To: airframe, electronics and optics leads
Subject: kick-off, folding camera drone

Walkers and holiday travellers want aerial video from something that lives in a day bag. We will build them a foldable camera quadcopter drone with live video to a phone. Plan for 50,000 a year. It is a middle-priced product, so cost weighs in every choice.

Targets:
- Folded, with propellers fitted, it fits a bag pocket of 200 x 130 x 115 mm. It folds and unfolds by hand, without tools or loose parts, at least 1,000 times.
- Take-off mass is at most 650 g.
- It hovers for 25 minutes in still air on one battery, and full throttle lifts at least twice its weight. The user changes the battery without tools.
- The camera looks anywhere from level to straight down. The picture stays level and steady while the aircraft banks 25 degrees or swings its heading 20 degrees either way.
- It detects obstacles in any horizontal direction out to 15 m, and looks all round within 2 seconds. Any beam it sends out must be eye-safe, laser class 1.
- It survives a drop of 0.3 m onto paving, landing on one foot first.
- It is flown outdoors in dry weather.

It must take a standard microSD card, 11 x 15 mm, which the user can reach from outside. The battery charges from an ordinary 5 V, 2 A USB charger through a Micro-USB B plug.

We are a consumer electronics maker with our own assembly lines and test benches. Around us are the usual suppliers: machine shops, die casters, board assemblers, moulders of plastic and rubber, composite shops, press shops, spring makers, and catalogue houses for motors, optics and radio modules.

The designer's answer:

**Twenty-five minutes sets the propeller**

I start from an all-up mass of 550 g, which leaves 100 g in hand. Each rotor then carries 0.55 x 9.81 / 4 = 1.35 N in hover. The ideal power for that thrust falls as the disc grows. A 190 mm propeller needs about 6 W per rotor. A 130 mm one, far easier to stow, needs 190/130 as much, nearly half as much again, and the battery would grow with it. So I take 190 mm and let the folding cope.

I estimate 0.016 N m at 5,300 rpm in hover, or 8.9 W at each shaft and 36 W for four. With losses and electronics I budget 60 W. Two 3.8 V, 3.4 Ah pouch cells in series hold 25.8 Wh and weigh 136 g.

Full throttle is estimated at 3.8 N per rotor at 9,000 rpm, for 0.045 N m. An 1806 outrunner of 1,700 rpm/V gives 0.03 N m continuously and 0.05 N m at 9 A, so hover is easy and full throttle is for bursts. Four motors and the electronics can draw 38 A. The cells allow 51 A, and the six-blade battery connector 45 A.

**Folding 114 mm arms into a pocket**

The rotors stand 259 mm apart across and 226 mm along, so the discs clear each other by 36 mm. The blade tips pass the rear hinge blocks by just over 6 mm. That takes arms of 114 mm from hinge to motor, on hinges only 105 mm apart along the body. Folded at one height, front and rear arms would collide. Side by side, they would add a 23 mm motor on each flank and burst the 130 mm width.

I stack them instead. All four hinges are vertical. The front arms sit 29.7 mm above the rear ones and fold back over them, and the rear arms fold forward first. Slots in the hull's flanks give the rear blades room. Folded size is 174 mm from lens to legs, 115 mm over the blades and 100 mm to the top of the sensor head. The stack is tight: a folded rear rotor's screw heads clear the front hinge shelf by 0.3 mm. Moulding tolerances can use that up, so the front hinges must sit higher.

An open arm must not fold under its own motor. A cam with two ridges, pushed down by a coil spring, drops into notches in the arm's root. The notches lie 4 degrees beyond the stops, so the cam never bottoms and always presses the arm against the hull. The spring gives 38 N. On a 40 degree ramp at 5.25 mm radius that makes 38 x 0.84 x 5.25 = 168 N mm, over three times the motor's peak torque. Friction should raise the torque needed to pull the arm off its stop to about 240 N mm.

The same spring holds the root down on a heel rest 8.5 mm behind the hinge axis. An arm that lifts tips about that rest, so it takes 38 x 8.5 / (114 + 8.5) = 2.6 N at the motor, about twice hover thrust. Above that the arm rocks through its journal play. Full throttle needs 3.8 x 122.5 / 8.5 = 55 N of spring, or a heel rest further back. That choice is still open, as a stiffer spring would wear the cam and its notches faster.

The arm is a moulded channel, in ABS behind and in glass-filled nylon in front. Its screwed cover is in ABS, and in front the leg is moulded onto it. Beside the light slot, full thrust gives 3.8 x 90 = 342 N mm on a section of about 60 mm³ without the cover, under 6 MPa. A carbon tube would be stiffer, but it needs bonded ends and separate housings for hinge, lights and motor.

The wires pass round the hinge post at up to 6.5 mm radius, so 120 degrees of folding takes up 14 mm. A loose bend in the hull supplies it. A silicone grommet in the arm and a clamp on the power board keep the movement off the soldered ends.

**Holding the picture, and looking all round**

Two axes would level the horizon but leave heading twitches in the video, so the camera gets three: yaw, roll and pitch, each driven directly by a 14 x 6 mm hollow-shaft motor. A 9 g camera that is 3 mm out of balance asks 0.26 mN m of the pitch motor. The roll motor has the 5 g pitch motor 16 mm to one side, which asks 0.8 mN m. Each gives 2 mN m continuously. Servos with gears would be cheaper, but their backlash would show in the picture. The camera leads run through the hollow shafts, and stops 3 degrees beyond each range protect them when power is off.

The gimbal's top plate stands on four hollow silicone dampers. At an estimated 0.3 N/mm each under some 40 g, it bounces at just under 30 Hz, well below the rotors' 88 Hz.

For obstacles, fixed rangefinders at four corners leave gaps and mean buying four. I use one 20 m class 1 unit on a turning head on the roof, where it looks over the front propellers. A micro servo turns only 180 degrees, so a 40-tooth wheel drives a 20-tooth pinion to give exactly 360. At 400 degrees/s a full look takes 0.9 s. The gears' 0.18 mm backlash at 5 mm radius is 2 degrees of lost motion, about half a metre at 15 m. That is good enough for a warning, not for mapping.

**Fifty thousand sets of shells**

At this volume the shells are injection moulded in ABS, with walls mostly near 1.2 mm, drafted faces and cored screw bosses. Slides form the blade slots in the hull and the bore of the battery tunnel. Glass-filled nylon goes where stiffness or strength counts: blades, hubs, yaw link, roll yoke and front arms. Polycarbonate makes the light lenses, the rear pod caps and the gimbal plate. Dampers, grommets and leg pads are pressed in silicone.

The video module makes 2 W beside a plastic belly. I therefore put a finned heat sink on it and a gap pad down to a pressed 0.5 mm aluminium vent cover, which spreads the heat to the open air. Motors, servo, rangefinder, camera, radio modules, cells and screws are bought.

The battery slides in at the tail and is held by two sprung latches moulded into its cap. Each hooks 0.8 mm behind a rib. Releasing it bends the latch by roughly 1% strain, which ABS should stand many times. A key stops an upside-down pack short of its plug.

**Building it and opening it again**

The hull takes the video and power boards first, then the rear arms, trapped by the belly. The front arms go on from above, and all motor leads are soldered while the power board lies open. The gimbal deck, the tunnel with its flight board, and the vent cover follow. The canopy carries the turret and closes the front hinges; its leads are plugged in with the canopy lifted. Propellers and battery come last. Blades change with two screws per rotor. Opening the canopy also frees the front hinge springs, so repairers must expect them.

**Check against the brief**

- Folded size: met as drawn, 174 x 115 x 100 mm. The larger pack and tilting head asked for below must keep within the 26 mm of length and 15 mm of height that the pocket has left.
- Folding by hand without tools: met, as 240 / 114 = 2.1 N at the motor frees an arm. The 1,000 foldings: to be tested, above all the wires, and the acetal cams and the ABS hinge journals and rests that rub on the front arms' glass-filled nylon.
- Mass: met as drawn, 550 g. Glass-filled nylon makes the two front arms 5 g heavier than ABS would. The pieces come to about 507 g, and leads, solder and the parts on the boards have the other 43 g. The larger pack, stronger front arms and tilting head asked for below may use up all of the 100 g in hand, so mass, lift, hover time and the energy of the drop must then be added up again.
- Hover time: missed, as it leaves no reserve for landing. 25.8 Wh / 60 W is 25.8 minutes, so 25 is reached only by emptying the pack. With a fifth held back for landing it is about 21 minutes. This is the weakest point, and the 60 W still has to be measured. The pack must grow to about 40 Wh, and case, tunnel and hull must make room: at the full 650 g hover takes 60 x (650 / 550)^1.5 = 77 W, and 25 minutes with that fifth in hand take 77 x 25 / 60 / 0.8 = 40 Wh. Such cells weigh 136 x 40 / 25.8 = 211 g, 75 g more than now, and whether the other 25 g are enough for larger shells, stronger arms and a tilting head is still to be shown.
- Lift: to be tested. The estimate is 15.2 N against 5.4 N, or 2.8 times, with the arms rocking in their play above 2.6 N per rotor. Twice the weight takes 2.7 N, so firmer hinges come first.
- Battery change without tools: met, by two finger latches.
- Camera: met, 20 degrees up to 90 down, 32.5 degrees of roll and 22.5 of yaw each way. Steadiness: to be tested.
- Live video to a phone: a 5 GHz Wi-Fi module with two aerials sends it; range and delay are to be tested.
- Obstacles: all round in 0.9 s, and class 1 on the unit's rating: met. Range: the rated 20 m must be tested on dark targets in sunlight. The beam also leans with the aircraft, at 25 degrees by 15 x tan 25 = 7 m, so the head needs a tilt axis.
- Drop of 0.3 m: missed as drawn, as neither the section of the front arms nor their hinge posts are sized for it. It brings 1.6 J; if one leg stopped all of it over 20 mm, that would be 80 N. About 100 mm away, beside the light slot, the arm would then see some 130 MPa without its cover. That is far beyond ABS, so the front arms are in glass-filled nylon, but once this has drawn moisture from the air it too breaks at roughly 100 MPa. The foot lies well off centre, so the aircraft should roll onto its other feet and load the leg much less, but the arm is the piece to watch. The front arms need a stronger section beside the light slot, and their hinge posts must be strengthened too: over the root's 14 mm height, 80 N at the foot puts at least 80 x 125 / 14 = 710 N across a hollow 6.6 mm post of ABS. The foot's real share of the blow has to be worked out to size both, and they will cost more and weigh more. Then the drop is to be tested. The rear pod caps clear level ground by well under a millimetre, so they will touch on rough ground. The belly's rear feet must reach lower, for which the folded height leaves 4 mm.
- Dry weather: vents and hinges are unsealed, so rain is ruled out. Heat in full sun isn't shown; video module, power board and cells must be measured.
- Charger: the Micro-USB B socket is in the battery cap. Its board must step 5 V up for two cells within 2 A, which has yet to go into its specification.
- Card: it goes in through a slot in the belly's flank. Its end then lies about 0.7 mm inside the surface, where a nail could not grip it, so a notch over the slot, open up to the hull, lays that end and 2 mm of the card's upper face bare. At 8 mm the notch is narrower than the card, which can't slip in above its socket. Getting it out with a fingernail is to be tested.
- Cost: not costed; parts, moulds and assembly must be priced before release. Handed arms, leg covers and blades add moulds, and the hull needs slides.

The model that follows has neither the larger pack nor the stronger section and hinge posts for the front arms yet, nor the firmer and higher hinges, the lower rear feet and the tilting head. All these changes hold up its release.

design.py (build123d, millimetres) builds the pieces and their assembly, and ends with product, the parts list, where each made piece names the folder of its shop programs. Its other words: bodies: what moves as one, the first standing still; joins: how the copies of a body hold; joints: a tree, each at 0 in the pose drawn; stops: copies that meet at the end of a range; couples: gears, screws, belts and cables; followers: pushed along until they touch; springs: their two ends; cables: drawn only; order: each copy with the way it comes from, and how far; show: about six seconds of the product at work; limbs: a latch, tab or flap that bends as part of its piece; yearly: how many are made in a year; spec: the ratings, loads, sizes and flows of such a product; drives: what moves each axis; tools: tool points with their payload; balances: it walks, flies, swims or balances. Part 1 of 4:

FILE: design.py
"""Folding camera quadcopter with a three-axis gimbal and a laser turret. The nose points to -y, the left side is +x."""

import functools
import math

from build123d import *


# ---- Mouldings and screws
WALL, RIB = 1.2, 1.0
INSIDE_R, TIGHT_R = WALL / 2, WALL / 4  # inside corners between walls, and where room is short
DRAFT, BOSS_DRAFT, DEEP_DRAFT, SHUT_OFF = 1.0, 0.8, 0.6, 3
SEAT = 1.0  # plastic under a screw's head
SCREW_LENGTH, LONG_SCREW_LENGTH = 5, 6
# thread-forming screws: pilot, clearance hole, room for the head, boss
SMALL = dict(d=1.4, pilot=1.1, clear=1.6, head=3.1, boss=3.2)
SHELL = dict(d=1.7, pilot=1.35, clear=1.9, head=3.6, boss=3.8)
PIVOT = dict(d=2.0, pilot=1.6, clear=2.2, head=4.2, boss=4.4)
HARD_SHELL = dict(SHELL, pilot=1.4)  # in glass-filled nylon
M2_CLEAR, M14_CLEAR = 2.2, 1.6
BOND = 0.1  # room for adhesive, on the diameter
LEAD_IN = 0.3

# ---- Axes
ARM, ARM_ANGLE, FOLD = 114, 32, 120.5
PIVOT_X = 33
FRONT_Y, FRONT_Z = -40, 44.3
REAR_Y, REAR_Z = 65, 14.6
CAMERA_AT = (0, -70, 25)
YAW_BACK = 7  # the yaw axis lies so far behind the pitch axis
YAW_RANGE, ROLL_RANGE, PITCH_RANGE = 22.5, 32.5, (-20, 90)
TURRET_Y, TURRET_Z = -10, 86
ROTOR_ANGLES = (68, 175, 25, 58)  # front left, front right, rear left, rear right

# ---- Fuselage: half outlines from nose to tail as (x, y, corner radius), each at its height
NOSE_Y, TAIL_Y, CHIN_Y, FLANK = -76, 78, -40.5, 23.8
KEEL_Z, WAIST_Z, CREASE_Z = 14.3, 42.6, 64.4
FLOOR_Z = KEEL_Z + WALL
NOSE = [(26.5, NOSE_Y, 6), (28.4, -63.5, 12)]
TAIL = (FLANK, TAIL_Y, 2.5)
HULL_LEVELS = [
    (KEEL_Z, [(17, -75, 6), (17.2, -62), (17.5, -41), (21.2, 8), (23.2, 17), (23.2, 77.4, 2.5)]),
    (21, [(23.4, -75.3, 6), (24.1, -64), (21.2, -39), (21.5, 8), (23.4, 17), (23.4, 77.6, 2.5)]),
    (31.5, [(26, -75.6, 6), (26.4, -66.5), (21.8, -35), (21.8, 8), (23.6, 17), (23.6, 77.8, 2.5)]),
    (WAIST_Z, [NOSE[0], NOSE[1][:2], (22.2, -28), (22, 8), (FLANK, 17), TAIL]),
]
SHOULDER_Y = -51
HULL_TOP = [*NOSE, (37, SHOULDER_Y, 0.8), (26.5, SHOULDER_Y, 0.5), (FLANK, -35.5), TAIL]
HULL_TOP_ROOM = [(25.3, -74.6, 4.6), (27.05, -62.95, 13), (34.1, -52.4, 0.4), (25.35, -52.4, 1.5), (22.4, -35.5), (22.4, 76.6, 1.1)]
WING = [(22, -52), (36.2, -52), (42.4, -43.4, 6), (42.4, -34, 6), (33, -29.6, 4), (22, -29.6)]
WING_TOP = FRONT_Z - 0.3
SEAM = [(-95, 51), (-52.9, 51), (-52.6, 58.7), (-16, 58.7), (-10, 63.5), (100, 63.5)]  # (y, z)
SEAM_GAP = 0.2
LAP_BACK, LAP_H, LAP_PLAY = 0.7, 1.2, 0.1  # the half lap behind the nose's seam
FLANK_LIP = (21.5, 22.4, -8, 73, 62)  # hangs inside the hull: x from and to, y from and to, bottom
FOLDED_X = PIVOT_X + ARM * math.cos(math.radians(FOLD - ARM_ANGLE))  # the axis of a folded motor
CHEEK_STUD = ((-48, 20.6), 2)  # a folded rear pod rests on it: (y, z), across
BAY = [(-95, 43.3), (-72.9, 43.3), (-70, 31), (-51, 20.5), (-41.6, 17), (CHIN_Y, 10), (-95, 10)]  # (y, z) of the cheeks' edge
CHIN_TOP, CHIN_SLOT = 17, (8, 15.7)
BLADE_SLOT = [(-28.5, 38.3), (-28.5, 40.3, 0.8), (-22, 44.8, 1), (25, 46.6, 0.8), (23, 42, 0.8), (-5, 39.6)]  # (y, z)
BLOCK = [(21, 54), (43.3, 54, 4), (43.3, 75.3, 5), (21, 75.3)]
BLOCK_Z = (REAR_Z + 14.4, 43.8)
CANOPY_RIM = [*NOSE, (43, -43, 9), (43, -31, 6), (FLANK, -13, 12), TAIL]
DOME = [  # the roof behind the turret
    (67.4, [(22, -71.5, 7), (25, -61, 12), (35.5, -43, 9), (35.5, -31, 6), (21.7, -11, 12), (21.7, 77, 4)]),
    (71.6, [(14.5, -62, 6), (18.5, -53.5, 12), (26, -41, 9), (26, -29, 6), (17.5, -8, 12), (16.5, 69, 6)]),
    (74.6, [(8.5, -50, 4), (11.5, -44, 12), (16.5, -36, 9), (17, -26, 6), (12, -3, 12), (10, 48, 6)]),
    (75.9, [(4, -41, 2), (6, -37.5, 12), (9, -32.5, 9), (9.5, -23, 6), (6.5, 1, 12), (4.5, 28, 3)]),
]
COLLAR = (18.6, 14.8, 70.5, 77.5)  # radii at its foot and top, and their heights
ROOF_SCREWS, ROOF_SEAT_Z = [(6.5, 69), (-6.5, 69)], 67
BELLY_LEVELS = [
    (9.3, [(15.5, -40.2, 3), (19, 8), (20.4, 17), (20.4, 75, 2.5)]),
    (12, [(17, -40.4, 3), (20.9, 8), (22.9, 17), (22.9, 77.1, 2.5)]),
    (KEEL_Z, [(17.5, CHIN_Y, 3), (21.2, 8), (23.2, 17), (23.2, 77.4, 2.5)]),
]
BELLY_Z, JAW_Z = BELLY_LEVELS[0][0], 11
FOOT_LEVELS = [(4, (13.6, 18.6, 68.3, 73.2)), (7, (10.6, 22.2, 65, 74)), (9.5, (7, 26, 61.5, 74.2)), (11.3, (5, 29.5, 59, 74.3))]
CARD_SLOT = (-27, -15, 10.7, 12.2)
NAIL_NOTCH = (-25, -17)  # over the slot; narrower than a card, which can't slip in above its socket
VENT_SIDE = [(-40.1, BELLY_Z), (-34, 5.8), (7, 5.8), (11.5, BELLY_Z)]  # (y, z)
VENT_HALF, VENT_FLARE = (14.4, 17.6), 24  # the floor's half width in front and behind, the lean of the flanks
VENT_Z, VENT_T, VENT_BEND = VENT_SIDE[1][1], 0.5, 1.6
VENT_SLOTS, VENT_PITCH, VENT_SLOT = 6, 2.7, (1.3, -38.6, -35)  # width, y from and to
MESH_HOLES, MESH_PITCH, MESH_D, MESH_ROWS = 27, 1.4, 0.6, (7.1, 7.85, 8.6)
# what the shells carry inside
BELLY_SCREWS = [(12.3, -34.8), (-12.3, -34.8), (0, 71)]
VENT_SCREWS, VENT_HOLE = [(11, -29.5), (-11, -29.5), (11.5, 4.2), (-11.5, 4.2)], 3
VIDEO_SCREWS, VIDEO_Z, VIDEO_BOARD = [(-13, -21), (13, -2)], 12.3, (15.5, -31, 2)
CARD_SOCKET = (13, 14)  # for a microSD card, 11 x 15
FLOW_Y, FLOW_Z = 30, 14.8
FLOW_SCREWS = [(7.5, FLOW_Y), (-7.5, FLOW_Y)]
SINK = (18, 14, 3.8, 7)  # width, length, height, fins
SINK_Y, SHIELD, GAP_PAD = -6.5, 1.1, 1.5
POWER_Z, POWER_THICK, POWER_BOARD = 18, 1.2, (18, -30, 61)
POWER_SCREWS = [(x, y) for y in (-27, 58) for x in (15, -15)]
FLIGHT_Z, FLIGHT_THICK, FLIGHT_BOARD = 66, 1.0, (17, -1, 39)  # face up on the battery tunnel, where its sockets can be reached
FLIGHT_SCREWS = [(x, y) for y in (9, 29) for x in (14, -14)]
DECK_Z, DECK_BACK = 48, -44
DECK_SCREWS = [(28.6, -55.6), (-28.6, -55.6)]
GPS_Y = 55.5
# pads and sockets, from above
PHASE_X, PHASE_PITCH, BRIDGE_YS = 16.2, 8.4, (8.4, 42)  # the middle phase of the front and of the rear bridges
BATTERY_PADS = (3.6, -25.5)
LIGHT_SOCKETS, POWER_SOCKET_Y = ((13.5, -19.5), (9.9, 57.4)), 57.4
LIGHT_PADS_X = -6.8
FLIGHT_SOCKETS = dict(gimbal=-11.8, rangefinder=-2.9, servo=4.5, video=12.4, receiver=-11, flow=-1.5, power=9.5)
GIMBAL_SOCKETS = dict(flight=(-14.2, -46.4), yaw=(-4.6, -45.8), roll=(4.4, -45.8), pitch=(13.4, -45.8), sensor=(15.6, -50))
CLAMP = dict(half=1.9, ahead=(2, 3.6), slot=1.0, floor=3.4, height=8.2)  # grips three motor leads, one above another
SPRUE_AT = (0, 11)

# ---- Battery and its tunnel
PACK_Z, PACK_FRONT, PACK_BACK = 47.3, -4, 86.8
PACK = (18.3, 13.7)  # half width and half height at its front
PACK_PLAY, PACK_DRAFT = 0.25, 0.52
PACK_NOSE, TUNNEL_FLARE = (1.5, 2.5), (0.6, 2)  # lead-ins: across, along
WELD_RIDGE = 0.35
PACK_SPRUE = (0, PACK_Z + 8)  # the tunnel is relieved here
TUNNEL_Z, TUNNEL_Y, TUNNEL_HALF = (31.5, 63.1), (-5.6, 75.8), (19.75, 20.5)
TUNNEL_EARS, TUNNEL_WELLS = [(18, -9), (-18, -9)], [(4.8, 65.5), (-4.8, 65.5)]
TUNNEL_WELL_Z = 23
CELL, CELL_Y = (34, 69, 11.4), 4.5
PLUG, PLUG_PITCH, PLUG_BLADES = (20, 6), 27, [3 * k - 7.5 for k in range(6)]
LATCH = dict(root=19.4, x=20.35, half=6, tip=68.6, catch=71, barb=22.3)  # inner face at its root and at its tip
LATCH_T, LATCH_PAD = (1.15, 0.95), (78.4, 80.8)  # 8 N on each pad frees it
CATCH_X, CATCH_T, CATCH_PLAY = 21.5, 1.4, 0.25  # rib in the hull, at its top: face, thickness, room behind the barb
CATCH_LEAD_IN = (0.6, 0.9)  # the bevel that guides the latch's tip past the rib: across, along
PACK_KEY = (13.4, 14.6, 71.5, 1.4)  # x from and to, front, height: upside down, the pack stops short of its plug
CELL_PAD = (20, 40, 2.5)
END_PAD, END_GAP = (22, 22, 2), 1.4
BULKHEAD, BULKHEAD_T = [(11.8, 12.4, 1.5), (11.8, 3.5, 0.8), (16.8, 3.5, 1.5)], 1.5  # a quarter of it; tabs and leads pass at its corners
BULKHEAD_YS = (CELL_Y - END_GAP - BULKHEAD_T, CELL_Y + CELL[1] + END_GAP)
CAP_LEVELS = [(TAIL_Y + 0.1, 23.6, 11, 68.4, 5), (85, 22.6, 11.4, 68, 5), (PACK_BACK + WALL, 20.2, 13.8, 65.4, 4)]  # y, half width, bottom, top, radius
FINGER_TAB = (4.5, 6, 85.8)  # half width, bottom, front
GAUGE_Y, GAUGE_SCREWS = 81.8, [(12.5, PACK_Z), (-12.5, PACK_Z)]
GAUGE_LIGHTS = [(x, PACK_Z + 8) for x in (-6, -2, 2, 6)]

# ---- Folding hinge, z from the underside of the arm's root
ROOT_R, ROOT_H = 8.5, 14
POST_D, POST_H, POST_SOCKET, JOURNAL_PLAY = 6.6, 5.5, 0.8, 0.2
ROOT_FLOOR = (4.6, 6.8)
NOTCH, NOTCH_H = (54, 270), 4.4  # the gap in the root's skirt
THRUST_PAD, HEEL_REST = (-102, 38), (146, 172)  # angles round the front left post, as are those of the wires
WIRES_LEAVE = 243
SPIGOT_D, SPIGOT_BORE, SPIGOT_END, SPRING_SEAT = 14.2, 11.8, 11.2, 19
PRONG, PRONG_Z, PRONG_TIP = 5, 7, (0.6, 1.2)  # two of them keep the cam from turning; their tapered tips turn it into line as the hinge is closed
CAM_D, CAM_Z, CAM_THICK = 13.6, 7.2, 2.8
DETENT_RADII, DETENT_DEPTH, DETENT_LAND, DETENT_RAMP = (4.2, 6.3), 1.1, 0.6, 40
DETENT_BEYOND, DETENT_LIFT = 4, 0.34
SPRING = dict(wire=1.2, outer=11, active_coils=2.5, free_length=14)  # 38 N as fitted
SPRING_FITTED = SPRING_SEAT - CAM_Z - CAM_THICK

# ---- Arms, x from the hinge toward the motor
ARM_HALF, POD_R, COVER_T = 6.3, 11, 1.2
FRONT_PLAN = [(0, ARM_HALF), (83, ARM_HALF), (85, 7.1), (99.8, 7.1, 1), (101.8, 5.6), (107, 5.6)]
REAR_PLAN = [(0, ARM_HALF), (107, ARM_HALF)]
FRONT_MOTOR_Z, REAR_MOTOR_Z, MOTOR_FLOOR = 10.2, 4.5, 1.6
POD_RIM, REAR_POD_BOTTOM = 2.5, -3.6
FRONT_BOSSES, REAR_BOSSES = (17, 50, 92), (17, 55, 90)
LIGHT_X, LIGHT_Z, LIGHT_BOARD, FRONT_LIGHT_LENGTH = FRONT_BOSSES[1], 3.2, (17, 7, 0.8), 35
WELL_TOP = 3.2
GROMMET_X, GROMMET_T, GROMMET_SLOT = 23.5, 3, (2.4, 5.6, 8.6)  # the slot's inner edge, bottom and top
LENS, LENS_R, LENS_FLUTE = (24, 75, 4.3), 1, (2.5, 0.35)  # from, to, top; the flute's height and depth
PANEL = (22, 36, 0.8)  # raised on the rear arms: from, to, height
LEG_HALF, LEG_OUT, LEG_SHOULDER = 6.2, 129.4, 10.3
LEG_LEVELS = [(-41.3, 121.3, 128, 5.3), (-14, 120.1, 129, 5.9), (-7, 119.6, 129.25, 6.05), (-4, 118.9, 129.3, 6.1), (-1.7, 117.8, 129.35, 6.15), (0.2, 116.3, LEG_OUT, LEG_HALF)]  # z, inside, outside, half width
TONGUE = 5.5
PAD_H, PAD_NECK, PAD_BARB = 3, (3.4, 6), 0.4
AERIAL_Z, AERIAL_LENGTH, AERIAL_SEAT = 2.4, 28, 2.1
CAP_H, CAP_TIP_R, GUSSET_X = 5.5, 6, 95

# ---- Rotor motor 1806 and propeller
BELL_D, MOTOR_H, BASE_D, BASE_H, BELL_Z = 23, 13.8, 19, 2.5, 3
STATOR_D, STACK, SLOTS, POLES, SHAFT_D = 18, 6, 12, 14, 2
MOTOR_PCD, HUB_PITCH = 12, 10.6
BLADE_PIVOT, BLADE_SWING = 7.5, 120
HUB_PLATE, HUB_COLUMN, HUB_TOP, HUB_STOP_R = 1.6, 3.7, 6.8, 3
BLADE_POST_D, EYE_D, EYE_T = 4.2, 8.4, 2.9
BLADE_Z = (HUB_COLUMN + HUB_TOP) / 2
NECK_HALF = BLADE_PIVOT * math.sin(math.radians(BLADE_SWING)) - HUB_STOP_R
BLADE_ROWS = [  # x from the pivot, leading edge, trailing edge, thickness, pitch angle, camber in % of the chord, thickness at the trailing bevel
    (7, 3.3, -3.3, 2.6, 0, 0, 2), (12, 4.4, -5.2, 2.3, 11, 2, 1.1), (17, 5.8, -8.4, 2.1, 19, 4, 0.9), (23, 7, -11.2, 1.9, 21, 5, 0.85),
    (30, 7.5, -12.4, 1.7, 20, 5, 0.85), (38, 7.2, -12.1, 1.6, 17.5, 5, 0.85), (46, 6.5, -11.1, 1.5, 15.5, 5, 0.85), (54, 5.7, -9.9, 1.4, 13.5, 5, 0.85),
    (62, 4.8, -8.6, 1.3, 12, 5, 0.85), (70, 3.7, -7.5, 1.2, 11, 5, 0.85), (77, 2.5, -6.5, 1.1, 10, 5, 0.85), (83, 0.9, -5.6, 1.0, 9.5, 5, 0.85), (87.5, -1.6, -4.6, 0.9, 9, 5, 0.85),
]  # 3.8 N at 9,000 rpm, and 1.35 N in hover at 5,300
FEATHER = (1.0, 0.55)  # the trailing edge's bevel: its width, and what it takes off the thickness; the blade keeps the least wall up to there

# ---- Gimbal, from the point where the pitch and roll axes cross
G_MOTOR_D, G_MOTOR_H, G_BASE_H, G_BORE, G_PITCH = 14, 6, 2, 3.2, 9
G_HUB_D, G_HUB_FLAT, G_HUB_LENGTH = 5.4, 2.2, 4.5
LEAD_WAY, LEAD_SLOT = 5.4, (4, 10)  # for the leads: the holes in yoke and link, the slot in the link's leg
DRUM_R, DRUM_IN, DRUM_OUT, DRUM_CAP = 8.7, 11.5, 18.9, 1.4
YOKE_BACK, YOKE_PLATE, YOKE_HALF = 14.7, 1.5, 4.6
DRUM_SCREW, DRUM_WINDOW = (10.3, -1.6), (11.6, 1.9)
# stops, 3 degrees beyond each range
STOP_BEYOND = 3
YAW_POST, YAW_POST_D, YAW_POST_END = (10.6, -56.4), 2.4, 43.4
ROLL_PEG, ROLL_PEG_D, ROLL_PEG_END = (4.3, 10.5), 2.1, 13.4
PITCH_FINGER, PITCH_FINGER_D, PITCH_FINGER_END = (6, 215), 1.8, 10.1  # radius, angle
LINK_LEG, LINK_TOP, LINK_T, LINK_R = YOKE_BACK + G_MOTOR_H, 20.2, 1.5, 7.5
CAMERA_SPLIT = 3.6
CAMERA_FRONT = [(-14.7, 9.2, 7.7, 5), (-9.8, 9.5, 8, 5), (-8.4, 10.9, 9.2, 3.5), (CAMERA_SPLIT, 11.2, 9.5, 3.5)]  # y, half width, half height, radius
CAMERA_BACK = [CAMERA_FRONT[-1], (5.4, 11, 9.3, 3.5), (8.5, 10.4, 6.8, 3)]
CAMERA_SCREWS = [(7.2, 4), (-7.2, -4)]
GLASS_T, GLASS_RIM, LENS_D, LENS_HOLE = 0.7, 1.0, 8.4, 7.2
TRUNNION_D, BEARING = 3, (3, 7, 3)  # bearing 683
DAMPERS = [(x, y) for y in (-68, -49.5) for x in (17, -17)]
DAMPER_D, DAMPER_H, DAMPER_NECK, DAMPER_HEAD, DAMPER_WALL, DAMPER_BULGE = 10, 5.3, 7.2, 8.4, 0.5, 3  # 30 Shore A: 0.3 N/mm each, 30 Hz under the gimbal
DAMPER_TRAVEL, PLATE_RIM = 1.4, 4.8
PLATE_Z = DECK_Z + WALL + DAMPER_H
GIMBAL_BOARD_Z, GIMBAL_THICK, GIMBAL_BOARD = 59.4, 1.0, (20, -72, -43)
GIMBAL_SCREWS = [(17, -58.7), (-17, -58.7)]

# ---- Turret, from its axis at the top of its base
BASE_PROFILE = [(13.6, -8.5), (13.4, -6), (9.8, -2.2), (8, 0)]
NECK_D, NECK_BORE, NECK_END, NECK_SEAT_D, NECK_FLAT = 8, 3.4, -12.8, 6, 2.6
TURRET_SCREWS, TURRET_SOCKET = [(9, 0), (-9, 0)], 0.7
HEAD_SPLIT, HEAD_FACE = 6, -13
HEAD_PLAN = [(10.3, HEAD_FACE, 1), (12.8, -4.5, 1.5), (12.8, 3, 2), (7, 11, 3)]
HEAD_CROWN = [(8.4, -12.8, 1), (9.8, -4.5, 1.5), (9.6, 3, 2), (5.2, 8.6, 3)]
HEAD_Z = (0.8, 2.8, 11.4, 14.3)
HEAD_WINDOW = (8.5, 2.5, 12.6, 2.5)  # half width, bottom, top, radius
OPTICS, OPTICS_FACE = [((3.3, 7.6), 9.4), ((-5.2, 5.9), 4.6)], 12.3  # receiver and emitter: (x, z), barrel
HEAD_EAR = (14.3, -4.5, 0.8, 3, 10)  # x, from y, to y, bottom, top
HEAD_SCREWS = [(7.4, 1.6), (-7.4, 1.6)]
MODULE, PINION_TEETH, WHEEL_TEETH, BACKLASH, GEAR_FACE = 0.5, 20, 40, 0.18, 3
SERVO_Y = TURRET_Y - MODULE * (PINION_TEETH + WHEEL_TEETH) / 2
GEAR_Z = TURRET_Z + NECK_END - GEAR_FACE
BRACKET_Z = 63.5
SERVO = dict(x=(-4.4, 15.6), width=8.6, down=13, up=3.2, ears=(-6.6, 17.8), spline=3.9, top=6.8)


# ---------------------------------------------------------------- drawing aids
ACROSS_X = Plane.YZ  # sketches in (y, z), built along x
ALONG_Y = Plane(origin=(0, 0, 0), x_dir=(1, 0, 0), z_dir=(0, -1, 0))  # sketches in (x, z), built along -y
UP = (Align.CENTER, Align.CENTER, Align.MIN)


def tan(degrees):
    return math.tan(math.radians(degrees))


def polar(r, degrees):
    return r * math.cos(math.radians(degrees)), r * math.sin(math.radians(degrees))


def outline(points, z=0.0, plane=Plane.XY):
    """A closed outline through corners (x, y) or (x, y, radius)."""
    corners = []
    for before, here, after in zip([points[-1], *points], points, [*points[1:], points[0]]):
        p, r = Vector(*here[:2], z), here[2] if len(here) > 2 else 0
        a, b = ((Vector(*q[:2], z) - p).normalized() for q in (before, after))
        half = math.radians(a.get_angle(b)) / 2
        corners.append((p + a * (r / math.tan(half)), p + (a + b).normalized() * (r / math.sin(half) - r), p + b * (r / math.tan(half))) if r else (p,))
    corners = [[plane.from_local_coords(p) for p in corner] for corner in corners]
    edges = []
    for corner, following in zip(corners, [*corners[1:], corners[0]]):
        if len(corner) == 3:
            edges.append(Edge.make_three_point_arc(*corner))
        edges.append(Edge.make_line(corner[-1], following[0]))
    return Wire(edges)


def inset(points, d):
    """The same outline, d further in."""
    turn = math.copysign(1, sum(a[0] * b[1] - a[1] * b[0] for a, b in zip(points, [*points[1:], points[0]])))
    moved = []
    for before, here, after in zip([points[-1], *points], points, [*points[1:], points[0]]):
        a, b = (Vector(q[0] - p[0], q[1] - p[1]).normalized() for p, q in ((before, here), (here, after)))
        shift = Vector(-a.Y - b.Y, a.X + b.X) * (turn * d / (1 + a.dot(b)))
        r = here[2] if len(here) > 2 else 0
        moved.append((here[0] + shift.X, here[1] + shift.Y, max(r - d * math.copysign(1, turn * a.cross(b).Z), 0.2) if r else 0))
    return moved


def both(half):
    """A half outline and its image in x = 0."""
    return [*half, *[(-p[0], *p[1:]) for p in reversed(half)]]


def beam(half):
    """A half outline and its image in y = 0."""
    return [*[(p[0], -p[1], *p[2:]) for p in half], *reversed(half)]


def side(points, hand):
    return [(hand * p[0], *p[1:]) for p in points]


def oblong(x0, x1, y0, y1, r=0):
    return [(x0, y0, r), (x1, y0, r), (x1, y1, r), (x0, y1, r)]


def lofted(levels, plane=Plane.XY, ruled=True):
    """A solid through outlines, each given with its height."""
    return Solid.make_loft([outline(points, z, plane) for z, points in levels], ruled)


def eased(solid, axis, *creases):
    """A loft with some of its outlines rounded, counted along the axis: they are inside corners between a piece's walls."""
    level = ShapeList(edge for edge in solid.edges() if abs((edge @ 1 - edge @ 0).dot(axis.direction)) < 1e-3)
    outlines = level.group_by(axis, tol_digits=2)
    return solid.fillet(INSIDE_R, [edge for k in creases for edge in outlines[k]])


def edges_at(piece, places):
    """The edges centred on these places, and on their images in x = 0."""
    centres = [(edge.center(CenterOf.BOUNDING_BOX), edge) for edge in piece.edges()]
    return [min(centres, key=lambda each: (each[0] - Vector(place)).length)[1] for place in both(places)]


def toward(level, other, share):
    """The outline a share of the way from one level to another."""
    mix = lambda a, b: a + (b - a) * share
    return mix(level[0], other[0]), [tuple(map(mix, p, q)) for p, q in zip(level[1], other[1])]


def round_between(start, corner, end):
    """The round from one outline to another, inside the corner between them."""
    return lofted([start, toward(corner, toward(start, end, 0.5), 0.5), end], ruled=False)


def blended(floor, crease, rim):
    """The room in a tray of three outlines that differ in shape; its floor's edge and its crease are rounded."""
    reach = 0.7 * INSIDE_R
    beside = lambda level, other: toward(level, other, reach / abs(other[0] - level[0]))
    low, high = ((floor[0], inset(floor[1], reach)), floor, beside(floor, crease)), (beside(crease, floor), crease, beside(crease, rim))
    return round_between(*low).fuse(lofted([low[2], high[0]]), round_between(*high), lofted([high[2], rim]))


def slab(points, z0, z1, draft=DRAFT, plane=Plane.XY):
    """An outline extruded from z0 to z1; it narrows by its draft."""
    if not draft:
        return Solid.extrude(Face(outline(points, z0, plane)), plane.z_dir * (z1 - z0))
    return lofted([(z0, points), (z1, inset(points, abs(z1 - z0) * tan(draft)))], plane)


def brick(x0, x1, y0, y1, z0, z1):
    return slab(oblong(x0, x1, y0, y1), z0, z1, 0)


def peg(at, z0, z1, d, draft=DRAFT, plane=Plane.XY):
    """A round peg or core pin, d across at z1; it widens toward its root z0."""
    foot = Plane(plane.from_local_coords((*at, z0)), x_dir=plane.x_dir, z_dir=plane.z_dir * math.copysign(1, z1 - z0))
    height = abs(z1 - z0)
    return Solid.make_cone(d / 2 + height * tan(draft), d / 2, height, foot) if draft else Solid.make_cylinder(d / 2, height, foot)


def flare(at, mouth, way, d, plane=Plane.XY, size=LEAD_IN):
    """The lead-in of a bore, or the chamfered end of a post, that runs from mouth toward way."""
    return peg(at, mouth, mouth + way * size, d, 45, plane)


def turned(profile, at=(0, 0)):
    """A profile of (r, z) revolved about the upright through at."""
    return Pos(*at) * Solid.revolve(Face(outline(profile, 0, Plane.XZ)), 360, Axis.Z)


def cut(tools):
    add(tools, mode=Mode.SUBTRACT)


def bosses(places, root, top, screw, plane=Plane.XY, draft=BOSS_DRAFT):
    return [peg(at, root, top, screw["boss"], draft, plane) for at in places]


def pilots(places, mouth, end, screw, plane=Plane.XY):
    """Cored holes for thread-forming screws; the deep ones taper."""
    depth = abs(end - mouth)
    draft = BOSS_DRAFT * (depth > 4.65)
    return [peg(at, mouth, end, screw["pilot"] + (5 - 2 * depth) * tan(draft), draft, plane) for at in places]


def wells(places, root, top, screw, plane=Plane.XY):
    """The outsides of screw wells, which bear on the mating boss at top."""
    return [peg(at, root, top, screw["head"] + 2 * RIB, BOSS_DRAFT, plane) for at in places]


def well_bores(places, mouth, top, screw, plane=Plane.XY):
    """The room for the head and the clearance hole of each well."""
    way = math.copysign(1, top - mouth)
    return [peg(at, mouth, top - way * SEAT, screw["head"], BOSS_DRAFT, plane).fuse(peg(at, mouth, top + way * 0.1, screw["clear"], 0, plane)) for at in places]


def holes(places, z0, z1, d, plane=Plane.XY):
    return [peg(at, z0, z1, d, 0, plane) for at in places]


def flatted(d, flat, z0, z1, plane=Plane.XY):
    """A shaft with one flat, toward +y of its plane."""
    return peg((0, 0), z0, z1, d, 0, plane).cut(slab(oblong(-d, d, flat, d), z0, z1, 0, plane))


def mirrored(piece, about=Plane.XZ):
    with BuildPart() as image:
        add(mirror(piece, about, mode=Mode.PRIVATE))
    return image.part


# ---------------------------------------------------------------- the folding hinge, shared by all four arms
FRONT_PIVOTS = [(hand * PIVOT_X, FRONT_Y) for hand in (1, -1)]
REAR_PIVOTS = [(hand * PIVOT_X, REAR_Y) for hand in (1, -1)]


def sector(r0, r1, a0, a1):
    steps = math.ceil(abs(a1 - a0) / 45)
    reach = r1 / math.cos(math.radians(a1 - a0) / steps / 2)
    return [polar(r0, a0), *[polar(reach, a0 + (a1 - a0) * k / steps) for k in range(steps + 1)], polar(r0, a1)]


def hinge_post(at, z, root, reach):
    """The lower journal, with a socket for the upper post. The arm lies on a pad toward its motor and on a pillar under its heel, where the spring holds it down against twice the thrust of hover."""
    hand, way = math.copysign(1, at[0]), math.copysign(1, -at[1])
    wedge = lambda r0, r1, angles: [(at[0] + hand * x, at[1] + way * y) for x, y in sector(r0, r1, *angles)]
    top = z + POST_H + POST_SOCKET
    with BuildPart() as post:
        add([peg(at, root, top - LEAD_IN, POST_D, BOSS_DRAFT), flare(at, top - LEAD_IN, 1, POST_D - 2 * LEAD_IN), peg(at, root, z - 0.3, POST_D + 2.6, 0)])
        add(peg(at, root, z, POST_D + 2.6, 0) & slab(wedge(1, 6, THRUST_PAD), root, z, 0))
        add(slab(wedge(7.1, reach, HEEL_REST), root, z + NOTCH_H, DEEP_DRAFT))
        if z - root > 1:
            add(slab(wedge(4, 7.6, (HEEL_REST[0] + 6, HEEL_REST[1] - 6)), root, z - 0.3, 0))
        cut([peg(at, top, z + POST_H, PIVOT["boss"] - 0.1, DRAFT), flare(at, top, -1, PIVOT["boss"] - 0.1)])
    return post.part


def open_stop(pivot_y, way, reach, lean=0.0):
    """Two points on the flank of an open left arm, where it bears on the hull; way is 1 in front and -1 behind."""
    on_arm = [Vector(x, lean - ARM_HALF).rotate(Axis.Z, -ARM_ANGLE) for x in (reach, ARM_HALF + 0.2)]
    return [(PIVOT_X + p.X, pivot_y + way * p.Y) for p in on_arm]


def hinge_spigot(at, z, roof):
    """The upper journal with the prongs that guide the cam, the post that takes the pivot screw, and the spring's seat."""
    x, y = at
    with BuildPart() as spigot:
        add(peg(at, roof, z + PRONG_Z, SPIGOT_D - 0.08, BOSS_DRAFT))
        cut(peg(at, z + PRONG_Z, roof, SPIGOT_BORE - 2 * (roof - z - PRONG_Z) * tan(BOSS_DRAFT), BOSS_DRAFT))
        beside = [(PRONG / 2 - PRONG_TIP[0], PRONG_Z), (PRONG / 2, PRONG_Z + PRONG_TIP[1]), (PRONG / 2, SPIGOT_END), (ROOT_R, SPIGOT_END), (ROOT_R, PRONG_Z)]
        cut([slab([(y + way * across, z + up) for across, up in beside], x - ROOT_R, x + ROOT_R, 0, ACROSS_X) for way in (1, -1)])
        add(peg(at, roof, z + POST_H, PIVOT["boss"] - 0.2, DEEP_DRAFT))
        add(slab(oblong(x - 0.65, x + 0.65, y - 6.4, y + 6.4), roof, z + SPRING_SEAT, DEEP_DRAFT))
        add(slab(oblong(x - 6.4, x + 6.4, y - 0.65, y + 0.65), roof, z + SPRING_SEAT, DEEP_DRAFT))
    return spigot.part


def detents(z, top, spread=0.0):
    """Two ridges along y, with their land at z; their ramps point at the axis, so that they bear over their whole length."""
    (inner, outer), half = DETENT_RADII, DETENT_LAND / 2 + (top - z) / tan(DETENT_RAMP)
    section = lambda r: [(x * 2 * r / (inner + outer), level) for x, level in ((-DETENT_LAND / 2, z), (DETENT_LAND / 2, z), (half, top), (-half, top))]
    return [lofted([(way * r, section(r)) for r in (inner - spread, outer + spread)], ALONG_Y) for way in (1, -1)]


def make_detent_cam():
    with BuildPart() as cam:
        with BuildSketch(Plane.XY.offset(CAM_Z)):
            Circle(CAM_D / 2)
            Rectangle(CAM_D, PRONG + JOURNAL_PLAY, mode=Mode.SUBTRACT)
            Circle(SPIGOT_BORE / 2 - 0.2)
            Circle(PIVOT["boss"] / 2 + 0.15, mode=Mode.SUBTRACT)
        extrude(amount=CAM_THICK)
        add(detents(ROOT_FLOOR[1] - DETENT_DEPTH + DETENT_LIFT, CAM_Z + 0.05))
    return cam.part


def make_detent_spring():
    with BuildPart() as spring:
        with BuildSketch():
            Circle(SPRING["outer"] / 2)
            Circle(SPRING["outer"] / 2 - SPRING["wire"], mode=Mode.SUBTRACT)
        extrude(amount=SPRING_FITTED)
    return spring.part


# ---------------------------------------------------------------- fuselage
def below_seam(gap=0.0):
    return slab([*[(y - gap, z + gap) for y, z in SEAM], (SEAM[-1][0], -30), (SEAM[0][0], -30)], -80, 80, 0, ACROSS_X)


def nose_lap(play):
    """What lies inside the half lap: the hull's tongue or, with negative play, the canopy's rebate."""
    plan = inset(both([*NOSE, HULL_TOP[2][:2]]), LAP_BACK + play / 2)
    return slab(plan, SEAM[0][1] - 1, SEAM[0][1] + LAP_H - play, 0) & brick(-50, 50, NOSE_Y, SEAM[1][0] - 0.5 - 2 * play, 0, CREASE_Z)


@functools.cache
def hull_skin(wall=0.0):
    """The lower hull, from keel to waist; with a wall, the room in it."""
    levels = [(z, inset(both(half), wall * (1 + 0.07 * k))) for k, (z, half) in enumerate(HULL_LEVELS)]
    if not wall:
        return lofted(levels)
    return lofted([*levels, (WING_TOP + 0.5, inset(levels[-1][1], -0.03))]).cut(brick(-50, 50, -90, 90, 0, KEEL_Z + wall))


def gimbal_bay():
    return slab(BAY, -50, 50, 0, ACROSS_X)


def blade_slot(hand):
    return slab(inset(BLADE_SLOT, -0.1), hand * 25, hand * 19, 1.5, ACROSS_X)


def tail_mouth():
    half, low = PACK[0] + 1.3, PACK_Z - LATCH["half"] - 0.6
    for_latches = slab(oblong(-LATCH["barb"] - 0.15, LATCH["barb"] + 0.15, TUNNEL_Y[1] - 1, TAIL_Y + 1), low, 70, -DEEP_DRAFT)
    return slab(oblong(-half, half, TUNNEL_Y[1] - 1, TAIL_Y + 0.5), PACK_Z - PACK[1] - 1.2, low + 1, -SHUT_OFF).fuse(for_latches)


def rear_wire_notch(hand):
    return slab(side(oblong(19.5, 24.2, REAR_Y - 0.8, REAR_Y + 4.6), hand), KEEL_Z - 1, REAR_Z + 5.4, SHUT_OFF)


def chin_slot():
    return brick(-CHIN_SLOT[0], CHIN_SLOT[0], CHIN_Y - 1, CHIN_Y + 3, KEEL_Z - 1, CHIN_SLOT[1])


@functools.cache
def make_hull():
    low, high = BLOCK_Z
    ceiling = high - 1.4
    with BuildPart() as hull:
        for hand in (1, -1):  # rear hinge blocks
            block = side(BLOCK, hand)
            add(lofted([(low, inset(block, 0.15)), (WAIST_Z, block), (high - 0.4, inset(block, 0.4)), (high, inset(block, 1.3))]))
            cut(eased(slab(inset(block, WALL), low, ceiling, DEEP_DRAFT), Axis.Z, -1))
            wall = [(21.5, REAR_Y + 8.8), (21.5, TAIL_Y - 0.6), (37, TAIL_Y - 0.6), *open_stop(REAR_Y, -1, 10, 0.28)]
            add(slab(side(wall, hand), WAIST_Z, REAR_Z + ROOT_H / 2, DEEP_DRAFT))  # stop of the open rear arm
        add(hull_skin())
        add(slab(both(HULL_TOP), WAIST_Z, SEAM[-1][1] + 1, DEEP_DRAFT))
        add([slab(side(WING, hand), WAIST_Z, WING_TOP, 0) for hand in (1, -1)])
        add([slab(side(oblong(22, 25.1, 54.05, 55.7), hand), high - 1.3, KEEL_Z, DEEP_DRAFT) for hand in (1, -1)])
        cut(eased(hull_skin(WALL).solid(), Axis.Z, 0))
        cut(eased(slab(both(HULL_TOP_ROOM), WING_TOP, 66, -DEEP_DRAFT), Axis.Z, 0))
        add(below_seam().fuse(nose_lap(LAP_PLAY)), mode=Mode.INTERSECT)
        add(slab(oblong(-17.2, 17.2, CHIN_Y, CHIN_Y + WALL), KEEL_Z, CHIN_TOP + 1, DRAFT))
        cut(gimbal_bay())
        cut([blade_slot(1), blade_slot(-1), tail_mouth(), chin_slot(), rear_wire_notch(1), rear_wire_notch(-1)])
        cut([slab(oblong(-w, w, y0, y1, 3), KEEL_Z - 1, FLOOR_Z + 1, 0) for w, y0, y1 in ((9.5, -38.8, 8), (10, 14, 52))])
        add([peg(CHEEK_STUD[0], hand * 21.2, hand * (FOLDED_X - POD_R + 0.08), CHEEK_STUD[1], DRAFT, ACROSS_X) for hand in (1, -1)])
        cut([slab(side(oblong(21, 26, FRONT_Y - 5, FRONT_Y + 2.6), hand), WING_TOP, 66, -DEEP_DRAFT) for hand in (1, -1)])  # ways for the front arms' wires
        for at in FRONT_PIVOTS:
            add(hinge_post(at, FRONT_Z, WING_TOP - 0.2, 9.7))
        for hand in (1, -1):  # stops of the open front arms
            add(slab(side([(32.5, SHOULDER_Y - 0.8), (36.1, SHOULDER_Y - 0.8), *open_stop(FRONT_Y, 1, 9), (32.5, FRONT_Y - 9.2)], hand), WING_TOP - 0.2, SEAM[0][1], DEEP_DRAFT))
        cut(well_bores(FRONT_PIVOTS, WAIST_Z, FRONT_Z + POST_H, PIVOT))
        add([hinge_spigot(at, REAR_Z, high - 1) for at in REAR_PIVOTS])
        cut(pilots(REAR_PIVOTS, REAR_Z + POST_H, REAR_Z + POST_H + 12, PIVOT))
        root = FLOOR_Z - 0.2
        add(bosses(POWER_SCREWS, root, POWER_Z, SHELL) + bosses(BELLY_SCREWS, root, KEEL_Z + 5.6, SHELL) + bosses(DECK_SCREWS, WING_TOP - 0.2, DECK_Z, SHELL))
        add(bosses(VIDEO_SCREWS, root, POWER_Z - 0.6, SHELL) + bosses(VIDEO_SCREWS, KEEL_Z + 0.2, VIDEO_Z + 1, SHELL))
        add(bosses(TUNNEL_EARS, root, TUNNEL_Z[0], SHELL) + wells(TUNNEL_WELLS, root, TUNNEL_WELL_Z, SHELL))
        for x, y in TUNNEL_EARS:
            add(slab(oblong(x, 1.3 * x, y - 1.3, y + 1.3), root, TUNNEL_Z[0] - 0.2, DEEP_DRAFT) & hull_skin(WALL / 2))
        (across, along), front = CATCH_LEAD_IN, LATCH["catch"] + CATCH_PLAY
        back = front + CATCH_T
        catch = [(CATCH_X, front), (FLANK - 0.8, front), (FLANK - 0.8, back), (CATCH_X + across, back), (CATCH_X, back - along)]  # for the battery's latches
        add([lofted([(root, side(inset(catch, -0.3), hand)), (PACK_Z + LATCH["half"] + 0.5, side(catch, hand))]) & brick(-FLANK + 0.9, FLANK - 0.9, 0, TAIL_Y, 0, 60) for hand in (1, -1)])
        add(peg(SPRUE_AT, KEEL_Z + 0.2, VIDEO_Z + 1, 3.4))  # takes the sprue
        cut(pilots(POWER_SCREWS, POWER_Z, KEEL_Z, SHELL) + pilots(VIDEO_SCREWS, VIDEO_Z + 1, POWER_Z, SHELL) + pilots(BELLY_SCREWS, KEEL_Z, KEEL_Z + 4.6, SHELL))
        cut(pilots(DECK_SCREWS, DECK_Z, DECK_Z - 4.4, SHELL) + pilots(TUNNEL_EARS, TUNNEL_Z[0], TUNNEL_Z[0] - 8, SHELL) + well_bores(TUNNEL_WELLS, KEEL_Z, TUNNEL_WELL_Z, SHELL))
        cheek = [(a + b) / 2 for a, b in zip(*HULL_LEVELS[-1][1][1:3])]
        fillet(edges_at(hull, [(*cheek, WAIST_Z), (PIVOT_X, REAR_Y, ceiling)]), INSIDE_R)  # roots of the front hinges' shelves and of the rear journals
        fillet(edges_at(hull, [(FLANK, REAR_Y, ceiling)]), TIGHT_R)
    return hull.part


def canopy_levels(wall):
    """The outlines of the skirt's hem, the crease and the dome."""
    rim = lambda z: inset(both(CANOPY_RIM), wall + (z - WAIST_Z) * tan(DEEP_DRAFT))
    return [(49 - wall, rim(49)), (CREASE_Z - 0.6 * wall, rim(CREASE_Z)), *[(z - wall, inset(both(half), 0.6 * wall)) for z, half in DOME]]


def turret_collar(wall, r=0):
    foot, top, low, high = COLLAR
    return turned([(0, low - wall), (foot - wall, low - wall), (top - 0.6 * wall, high - wall, r), (0, high - wall)], (0, TURRET_Y))


@functools.cache
def canopy_skin(wall=0.0):
    """Skirt, dome and turret collar; with a wall, what lies so far under them."""
    hem, crease, *dome = canopy_levels(wall)
    return lofted([hem, crease]).fuse(lofted([crease, *dome], ruled=False)).fuse(turret_collar(wall))


def canopy_room():
    """The room under the canopy, rounded along the crease and under the collar's top."""
    hem, crease, *dome = canopy_levels(WALL)
    below, above = (toward(crease, other, reach / abs(other[0] - crease[0])) for other, reach in ((hem, INSIDE_R), (dome[0], INSIDE_R / 2)))
    return lofted([hem, below]).fuse(round_between(below, crease, above), lofted([above, *dome], ruled=False)).fuse(turret_collar(WALL, INSIDE_R))


TURRET_PLACES = [(x, y + TURRET_Y) for x, y in TURRET_SCREWS]


@functools.cache
def make_canopy():
    with BuildPart() as canopy:
        add(canopy_skin())
        cut(canopy_room())
        cut([below_seam(SEAM_GAP), nose_lap(-LAP_PLAY)])
        inner, outer, y0, y1, low = FLANK_LIP
        for hand in (1, -1):
            lip = [(z, side(oblong(inner - grow, outer - less, y0 - grow, y1 + grow), hand)) for z, grow, less in ((low, 0, LEAD_IN), (low + 0.6, 0.01, 0), (68, 0.08, -0.08))]
            add(lofted(lip) & canopy_skin(WALL / 2))
        for at in FRONT_PIVOTS:
            add(hinge_spigot(at, FRONT_Z, 72) & canopy_skin(WALL / 2))
        cut(pilots(FRONT_PIVOTS, FRONT_Z + POST_H, FRONT_Z + POST_H + 12, PIVOT))
        for well in wells(ROOF_SCREWS, 74, ROOF_SEAT_Z, SHELL):
            add(well & canopy_skin(WALL / 2))
        cut(well_bores(ROOF_SCREWS, 76, ROOF_SEAT_Z, SHELL))
        cut(holes([(0, TURRET_Y)], 75, 79, MODULE * (PINION_TEETH + 2) + 0.4) + holes(TURRET_PLACES, 75, 79, SMALL["boss"] + 0.2))  # the turret lifts out with its pinion
    return canopy.part


def belly_skin(wall=0.0):
    """Keel tray, hinge jaws and feet; with a wall, the room in them."""
    inside = wall == WALL
    hollow = lambda levels: eased(lofted(levels), Axis.Z, 0) if inside else lofted(levels)
    with BuildPart() as skin:
        (_, floor), *sides = BELLY_LEVELS
        floor = [(floor[0][0], floor[0][1] + 0.6 * wall, floor[0][2]), *floor[1:]]
        tray = [(BELLY_Z + wall, inset(both(floor), 0.4 * wall)), *[(z + 0.2 * wall, inset(both(half), wall)) for z, half in sides]]
        add(blended(*tray) if inside else lofted(tray))
        for hand in (1, -1):
            jaw = inset(side([(18, BLOCK[0][1]), *BLOCK[1:3], (18, BLOCK[3][1])], hand), wall + 0.15)
            add(hollow([(JAW_Z + wall, inset(jaw, 0.9 - wall / 2)), (JAW_Z + 1.2 + wall / 2, inset(jaw, 0.05)), (KEEL_Z + 0.2 * wall, jaw)]))
            feet = [(z, (x0, min(x1, 23.8 + z / 30) if wall else x1, y0, y1)) for z, (x0, x1, y0, y1) in FOOT_LEVELS]
            add(hollow([(z + wall, inset(side(oblong(*box, 1.6), hand), 0.75 * wall)) for z, box in feet]))
    return skin.part


def card_slot():
    y0, y1, z0, z1 = CARD_SLOT
    notch = slab(oblong(*NAIL_NOTCH, z1 - 0.5, KEEL_Z + 1), 21, 15.8, 0.6, ACROSS_X)
    return slab(oblong(y0, y1, z0, z1, 0.4), 21, 15.8, 0.6, ACROSS_X).fuse(notch)


@functools.cache
def make_belly():
    root = BELLY_Z + WALL - 0.2
    with BuildPart() as belly:
        add(belly_skin())
        cut(belly_skin(WALL))
        for at in REAR_PIVOTS:
            add(hinge_post(at, REAR_Z, JAW_Z + WALL - 0.2, 9))
        back = BLOCK[3][1] - 0.2
        add([slab(side(oblong(24.2, PIVOT_X + 1.5, back - WALL + 0.1, back), hand), KEEL_Z - 0.2, REAR_Z + ROOT_H / 2 - 0.3, DEEP_DRAFT) for hand in (1, -1)])  # guard the wires
        add(wells(BELLY_SCREWS, root, KEEL_Z, SHELL) + bosses(FLOW_SCREWS, root, FLOW_Z, SMALL, draft=1.5))
        add(bosses(VENT_SCREWS, BELLY_Z + 0.2, VENT_Z + VENT_T, SHELL, draft=1.5) + holes(VENT_SCREWS, VENT_Z + 0.1, BELLY_Z, VENT_HOLE - 0.1))  # their ends locate the vent cover
        cut(well_bores(REAR_PIVOTS, JAW_Z - 1, REAR_Z + POST_H, PIVOT) + well_bores(BELLY_SCREWS, BELLY_Z, KEEL_Z, SHELL))
        cut(pilots(VENT_SCREWS, VENT_Z, BELLY_Z + WALL, SHELL) + pilots(FLOW_SCREWS, FLOW_Z, BELLY_Z + 0.8, SMALL))
        cut([slab(both([(8.6, -38), (8.6, -25.5), (10.5, -25.5, 1), (10.5, 1.5, 2)]), BELLY_Z - 1, BELLY_Z + 2, 0), card_slot()])  # for the heat sink and the video module's sockets
        cut(holes([(0, FLOW_Y)], BELLY_Z - 1, BELLY_Z + 2, 6.4))  # window of the downward camera
        cut(holes(TUNNEL_WELLS, BELLY_Z - 1, BELLY_Z + 2, SHELL["head"] + 0.4))  # for the tunnel's rear screws
    return belly.part


def vent_flank(y, z):
    """The half width of the vent cover."""
    (front, back), (y0, y1) = VENT_HALF, (VENT_SIDE[1][0], VENT_SIDE[2][0])
    return front + (back - front) * (y - y0) / (y1 - y0) + (z - VENT_Z) * tan(VENT_FLARE)


def vent_skin(wall=0.0, height=BELLY_Z - VENT_Z + 1):
    """The tray, running on past its rim; with a wall, the room in it."""
    top = VENT_Z + height
    run_on = lambda rim, floor: (floor[0] + (rim[0] - floor[0]) * (height + 2) / (rim[1] - floor[1]), top + 2)
    profile = [run_on(*VENT_SIDE[:2]), *VENT_SIDE[1:3], run_on(*VENT_SIDE[:1:-1])]
    plan = inset(both([(vent_flank(y, VENT_Z), y) for y in (-70, 40)]), wall / math.cos(math.radians(VENT_FLARE)))
    with BuildPart() as skin:
        add(slab(plan, VENT_Z, top, -VENT_FLARE))
        add(slab(inset(profile, wall), -30, 30, 0, ACROSS_X), mode=Mode.INTERSECT)
        fillet([edge for edge in skin.edges() if edge.center().Z < top - 0.1], VENT_BEND - wall)
    return skin.part


def vent_slots():
    width, y0, y1 = VENT_SLOT
    return [oblong(x - width / 2, x + width / 2, y0, y1, 0.3) for x in ((k - (VENT_SLOTS - 1) / 2) * VENT_PITCH for k in range(VENT_SLOTS))]


def vent_mesh():
    """A plane on each flank for each hole of the mesh, in staggered rows."""
    places = [(VENT_SIDE[1][0] + 1.5 + (k + row % 2 / 2) * MESH_PITCH, z) for row, z in enumerate(MESH_ROWS) for k in range(MESH_HOLES)]
    taper = vent_flank(1, 0) - vent_flank(0, 0)
    return [Plane((hand * vent_flank(y, z), y, z), z_dir=(hand, -taper, -tan(VENT_FLARE))) for hand in (1, -1) for y, z in places]


@functools.cache
def make_vent_cover():
    """Pressed aluminium: it spreads the video module's heat into the open air."""
    with BuildPart() as cover:
        add(vent_skin())
        cut([vent_skin(VENT_T), brick(-30, 30, -60, 30, BELLY_Z - 0.05, 20)])
        cut([slab(slot, VENT_Z - 1, BELLY_Z, 0) for slot in vent_slots()] + holes(VENT_SCREWS, VENT_Z - 1, BELLY_Z, VENT_HOLE))
        cut([peg((0, 0), 0.2, -VENT_T - 0.2, MESH_D, 0, plane) for plane in vent_mesh()])
    return cover.part


YAW_AT = (0, CAMERA_AT[1] + YAW_BACK)
YAW_POSTS = [(hand * YAW_POST[0], YAW_POST[1]) for hand in (1, -1)]


@functools.cache
def make_nose_deck():
    plan = both([(24.8, -74.1, 4.2), (26.5, -62.7), (32.2, -54.3, 0.6), (31, -52.9), (21.9, -52.9), (21.9, DECK_BACK + 1.5)])
    back = lambda z, half, t: (z, oblong(-half, half, DECK_BACK + 0.75 - t / 2, DECK_BACK + 0.75 + t / 2))
    with BuildPart() as deck:
        add(slab(plan, DECK_Z, DECK_Z + WALL, 0))
        add(lofted([back(CHIN_TOP + 0.4, 17, 0.9), back(21.3, 19.7, 0.98), back(DECK_Z, 20.9, 1.5)]))  # rear wall of the gimbal bay
        cut(holes([YAW_AT], DECK_Z - 1, DECK_Z + 2, G_MOTOR_D + 4) + holes(DAMPERS, DECK_Z - 1, DECK_Z + 2, DAMPER_NECK) + holes(DECK_SCREWS, DECK_Z - 1, DECK_Z + 2, SHELL["clear"]))
        cut(holes(YAW_POSTS, DECK_Z - 1, DECK_Z + 2, YAW_POST_D + 2 * DAMPER_TRAVEL))
    return deck.part


# ---------------------------------------------------------------- battery
def pack_section(y, grow=0.0):
    """The battery case's outline at y, in (x, z)."""
    w, h = (half + grow + (y - PACK_FRONT) * tan(PACK_DRAFT) for half in PACK)
    return -y, oblong(-w, w, PACK_Z - h, PACK_Z + h, max(2.5 + grow, 0.5))


def case_skin(wall=0.0):
    """The battery case with its bevelled nose; with a wall, the room in it."""
    across, length = PACK_NOSE
    rows = [pack_section(PACK_FRONT + wall, -across - 0.55 * wall), pack_section(PACK_FRONT + length + 0.3 * wall, -wall), pack_section(PACK_BACK + wall, -wall)]
    return lofted(rows, ALONG_Y)

def tunnel_bore():
    across, length = TUNNEL_FLARE
    back = TUNNEL_Y[1]
    return lofted([pack_section(y, PACK_PLAY + grow) for y, grow in ((PACK_FRONT - PACK_PLAY, 0), (back - length, 0), (back, across), (back + 10, across))], ALONG_Y)


def bulkhead_ribs(root, top, inner):
    """Two ribs that carry a bulkhead, above and below the socket or the protection board."""
    return [slab(oblong(-10.5, 10.5, PACK_Z + way * inner, PACK_Z + way * (inner + WALL)), -root, -top, DEEP_DRAFT, ALONG_Y) for way in (1, -1)]


def plug_window(y0, y1, grow=0.0):
    w, h = PLUG[0] / 2 + grow, PLUG[1] / 2 + grow
    return brick(-w, w, y0, y1, PACK_Z - h, PACK_Z + h)


def latch_notch(y0):
    half = LATCH["half"] + 1
    return [slab(side(oblong(16, 25, PACK_Z - half, PACK_Z + half), hand), -y0, -PACK_BACK - 4, -3, ALONG_Y) for hand in (1, -1)]


PLUG_SCREWS = [(hand * PLUG_PITCH / 2, PACK_Z) for hand in (1, -1)]
PLUG_Y = TUNNEL_Y[0] - 3.2


@functools.cache
def make_battery_tunnel():
    (low, high), (front, back) = TUNNEL_Z, TUNNEL_Y
    plan = both([(TUNNEL_HALF[0], front, 1), (TUNNEL_HALF[1], LATCH["tip"] - 7), (TUNNEL_HALF[1], back)])
    with BuildPart() as tunnel:
        add([slab(plan, PACK_Z, z, DEEP_DRAFT) for z in (low, high)])
        add([slab(side(oblong(15.4, 20.3, y - 2.6, front + 1, 1), hand), low, low + WALL, 0) for hand, (x, y) in zip((1, -1), TUNNEL_EARS)])
        add(bosses(FLIGHT_SCREWS, high - 0.2, FLIGHT_Z, SMALL) + bosses(TUNNEL_WELLS, low + 0.2, TUNNEL_WELL_Z, SHELL) + bosses(ROOF_SCREWS, high - 0.2, ROOF_SEAT_Z, SHELL))
        add(bosses(PLUG_SCREWS, -front - 0.5, -PLUG_Y, SHELL, ALONG_Y))
        cut(eased(tunnel_bore(), Axis.Y, 0))
        cut(latch_notch(LATCH["tip"] - 2))
        cut(slab(inset(oblong(*PACK_KEY[:3], back + 2), -0.6), high - 3, high + 1, 0))
        cut(slab(oblong(-11, 11, 2, 40, 3), high - 3, high + 1, 0))
        cut([slab(oblong(-13.5, 13.5, y0, y1, 3), low - 1, low + 3, 0) for y0, y1 in ((1, 29), (33, 61))])
        cut(pilots(TUNNEL_WELLS, TUNNEL_WELL_Z, low, SHELL) + holes(TUNNEL_EARS, low - 1, low + 2, SHELL["clear"]))
        cut(pilots(FLIGHT_SCREWS, FLIGHT_Z, high - 2, SMALL) + pilots(ROOF_SCREWS, ROOF_SEAT_Z, high - 3, SHELL) + pilots(PLUG_SCREWS, -PLUG_Y, -PACK_FRONT, SHELL, ALONG_Y))
        cut([plug_window(front - 1, PACK_FRONT, 0.15), *holes([PACK_SPRUE], 1 - front, -PACK_FRONT, 5, ALONG_Y)])
    return tunnel.part


def weld_ridge():
    """The energy director on the case's rim, drawn as moulded: it melts into the cap."""
    flank = lambda way: lofted([pack_section(PACK_BACK, -RIB / 2 + way * 0.25), pack_section(PACK_BACK + WELD_RIDGE, -RIB / 2 + way * 0.04)], ALONG_Y)
    return flank(1) - flank(-1)


@functools.cache
def make_battery_case():
    with BuildPart() as case:
        add(case_skin())
        x0, x1, front, height = PACK_KEY
        top = PACK_Z + PACK[1] + (front - PACK_FRONT) * tan(PACK_DRAFT)
        add(slab(oblong(x0 - 0.15, x1 + 0.15, top - 1, top + height + 0.15), -PACK_BACK, -front, DEEP_DRAFT, ALONG_Y))
        cut(eased(case_skin(RIB), Axis.Y, 0, 1))
        add(bulkhead_ribs(PACK_FRONT + RIB - 0.2, BULKHEAD_YS[0], 9))
        add(weld_ridge())
        cut(plug_window(PACK_FRONT - 1, PACK_FRONT + 2, 0.05))
    return case.part


def cap_skin(wall=0.0):
    rows = [(y - (wall if y > PACK_BACK else 0.4 * wall), inset(oblong(-w, w, z0, z1, r), wall * (0.4 if y > PACK_BACK else 1))) for y, w, z0, z1, r in CAP_LEVELS]
    return lofted([(-y, points) for y, points in rows], ALONG_Y)


def before_tab(top):
    """The wedge between the cap's rim and its finger tab."""
    half, _, tab_y = FINGER_TAB
    return slab(both([(half + (tab_y - TAIL_Y) * tan(SHUT_OFF), TAIL_Y), (half, tab_y)]), -10, top, 0)


def latch_window(hand):
    half = LATCH["half"] + 1
    return slab(oblong(LATCH["tip"] - 3, PACK_BACK, PACK_Z - half, PACK_Z + half), hand * (LATCH["x"] + 0.1), hand * 30, -DRAFT, ACROSS_X)
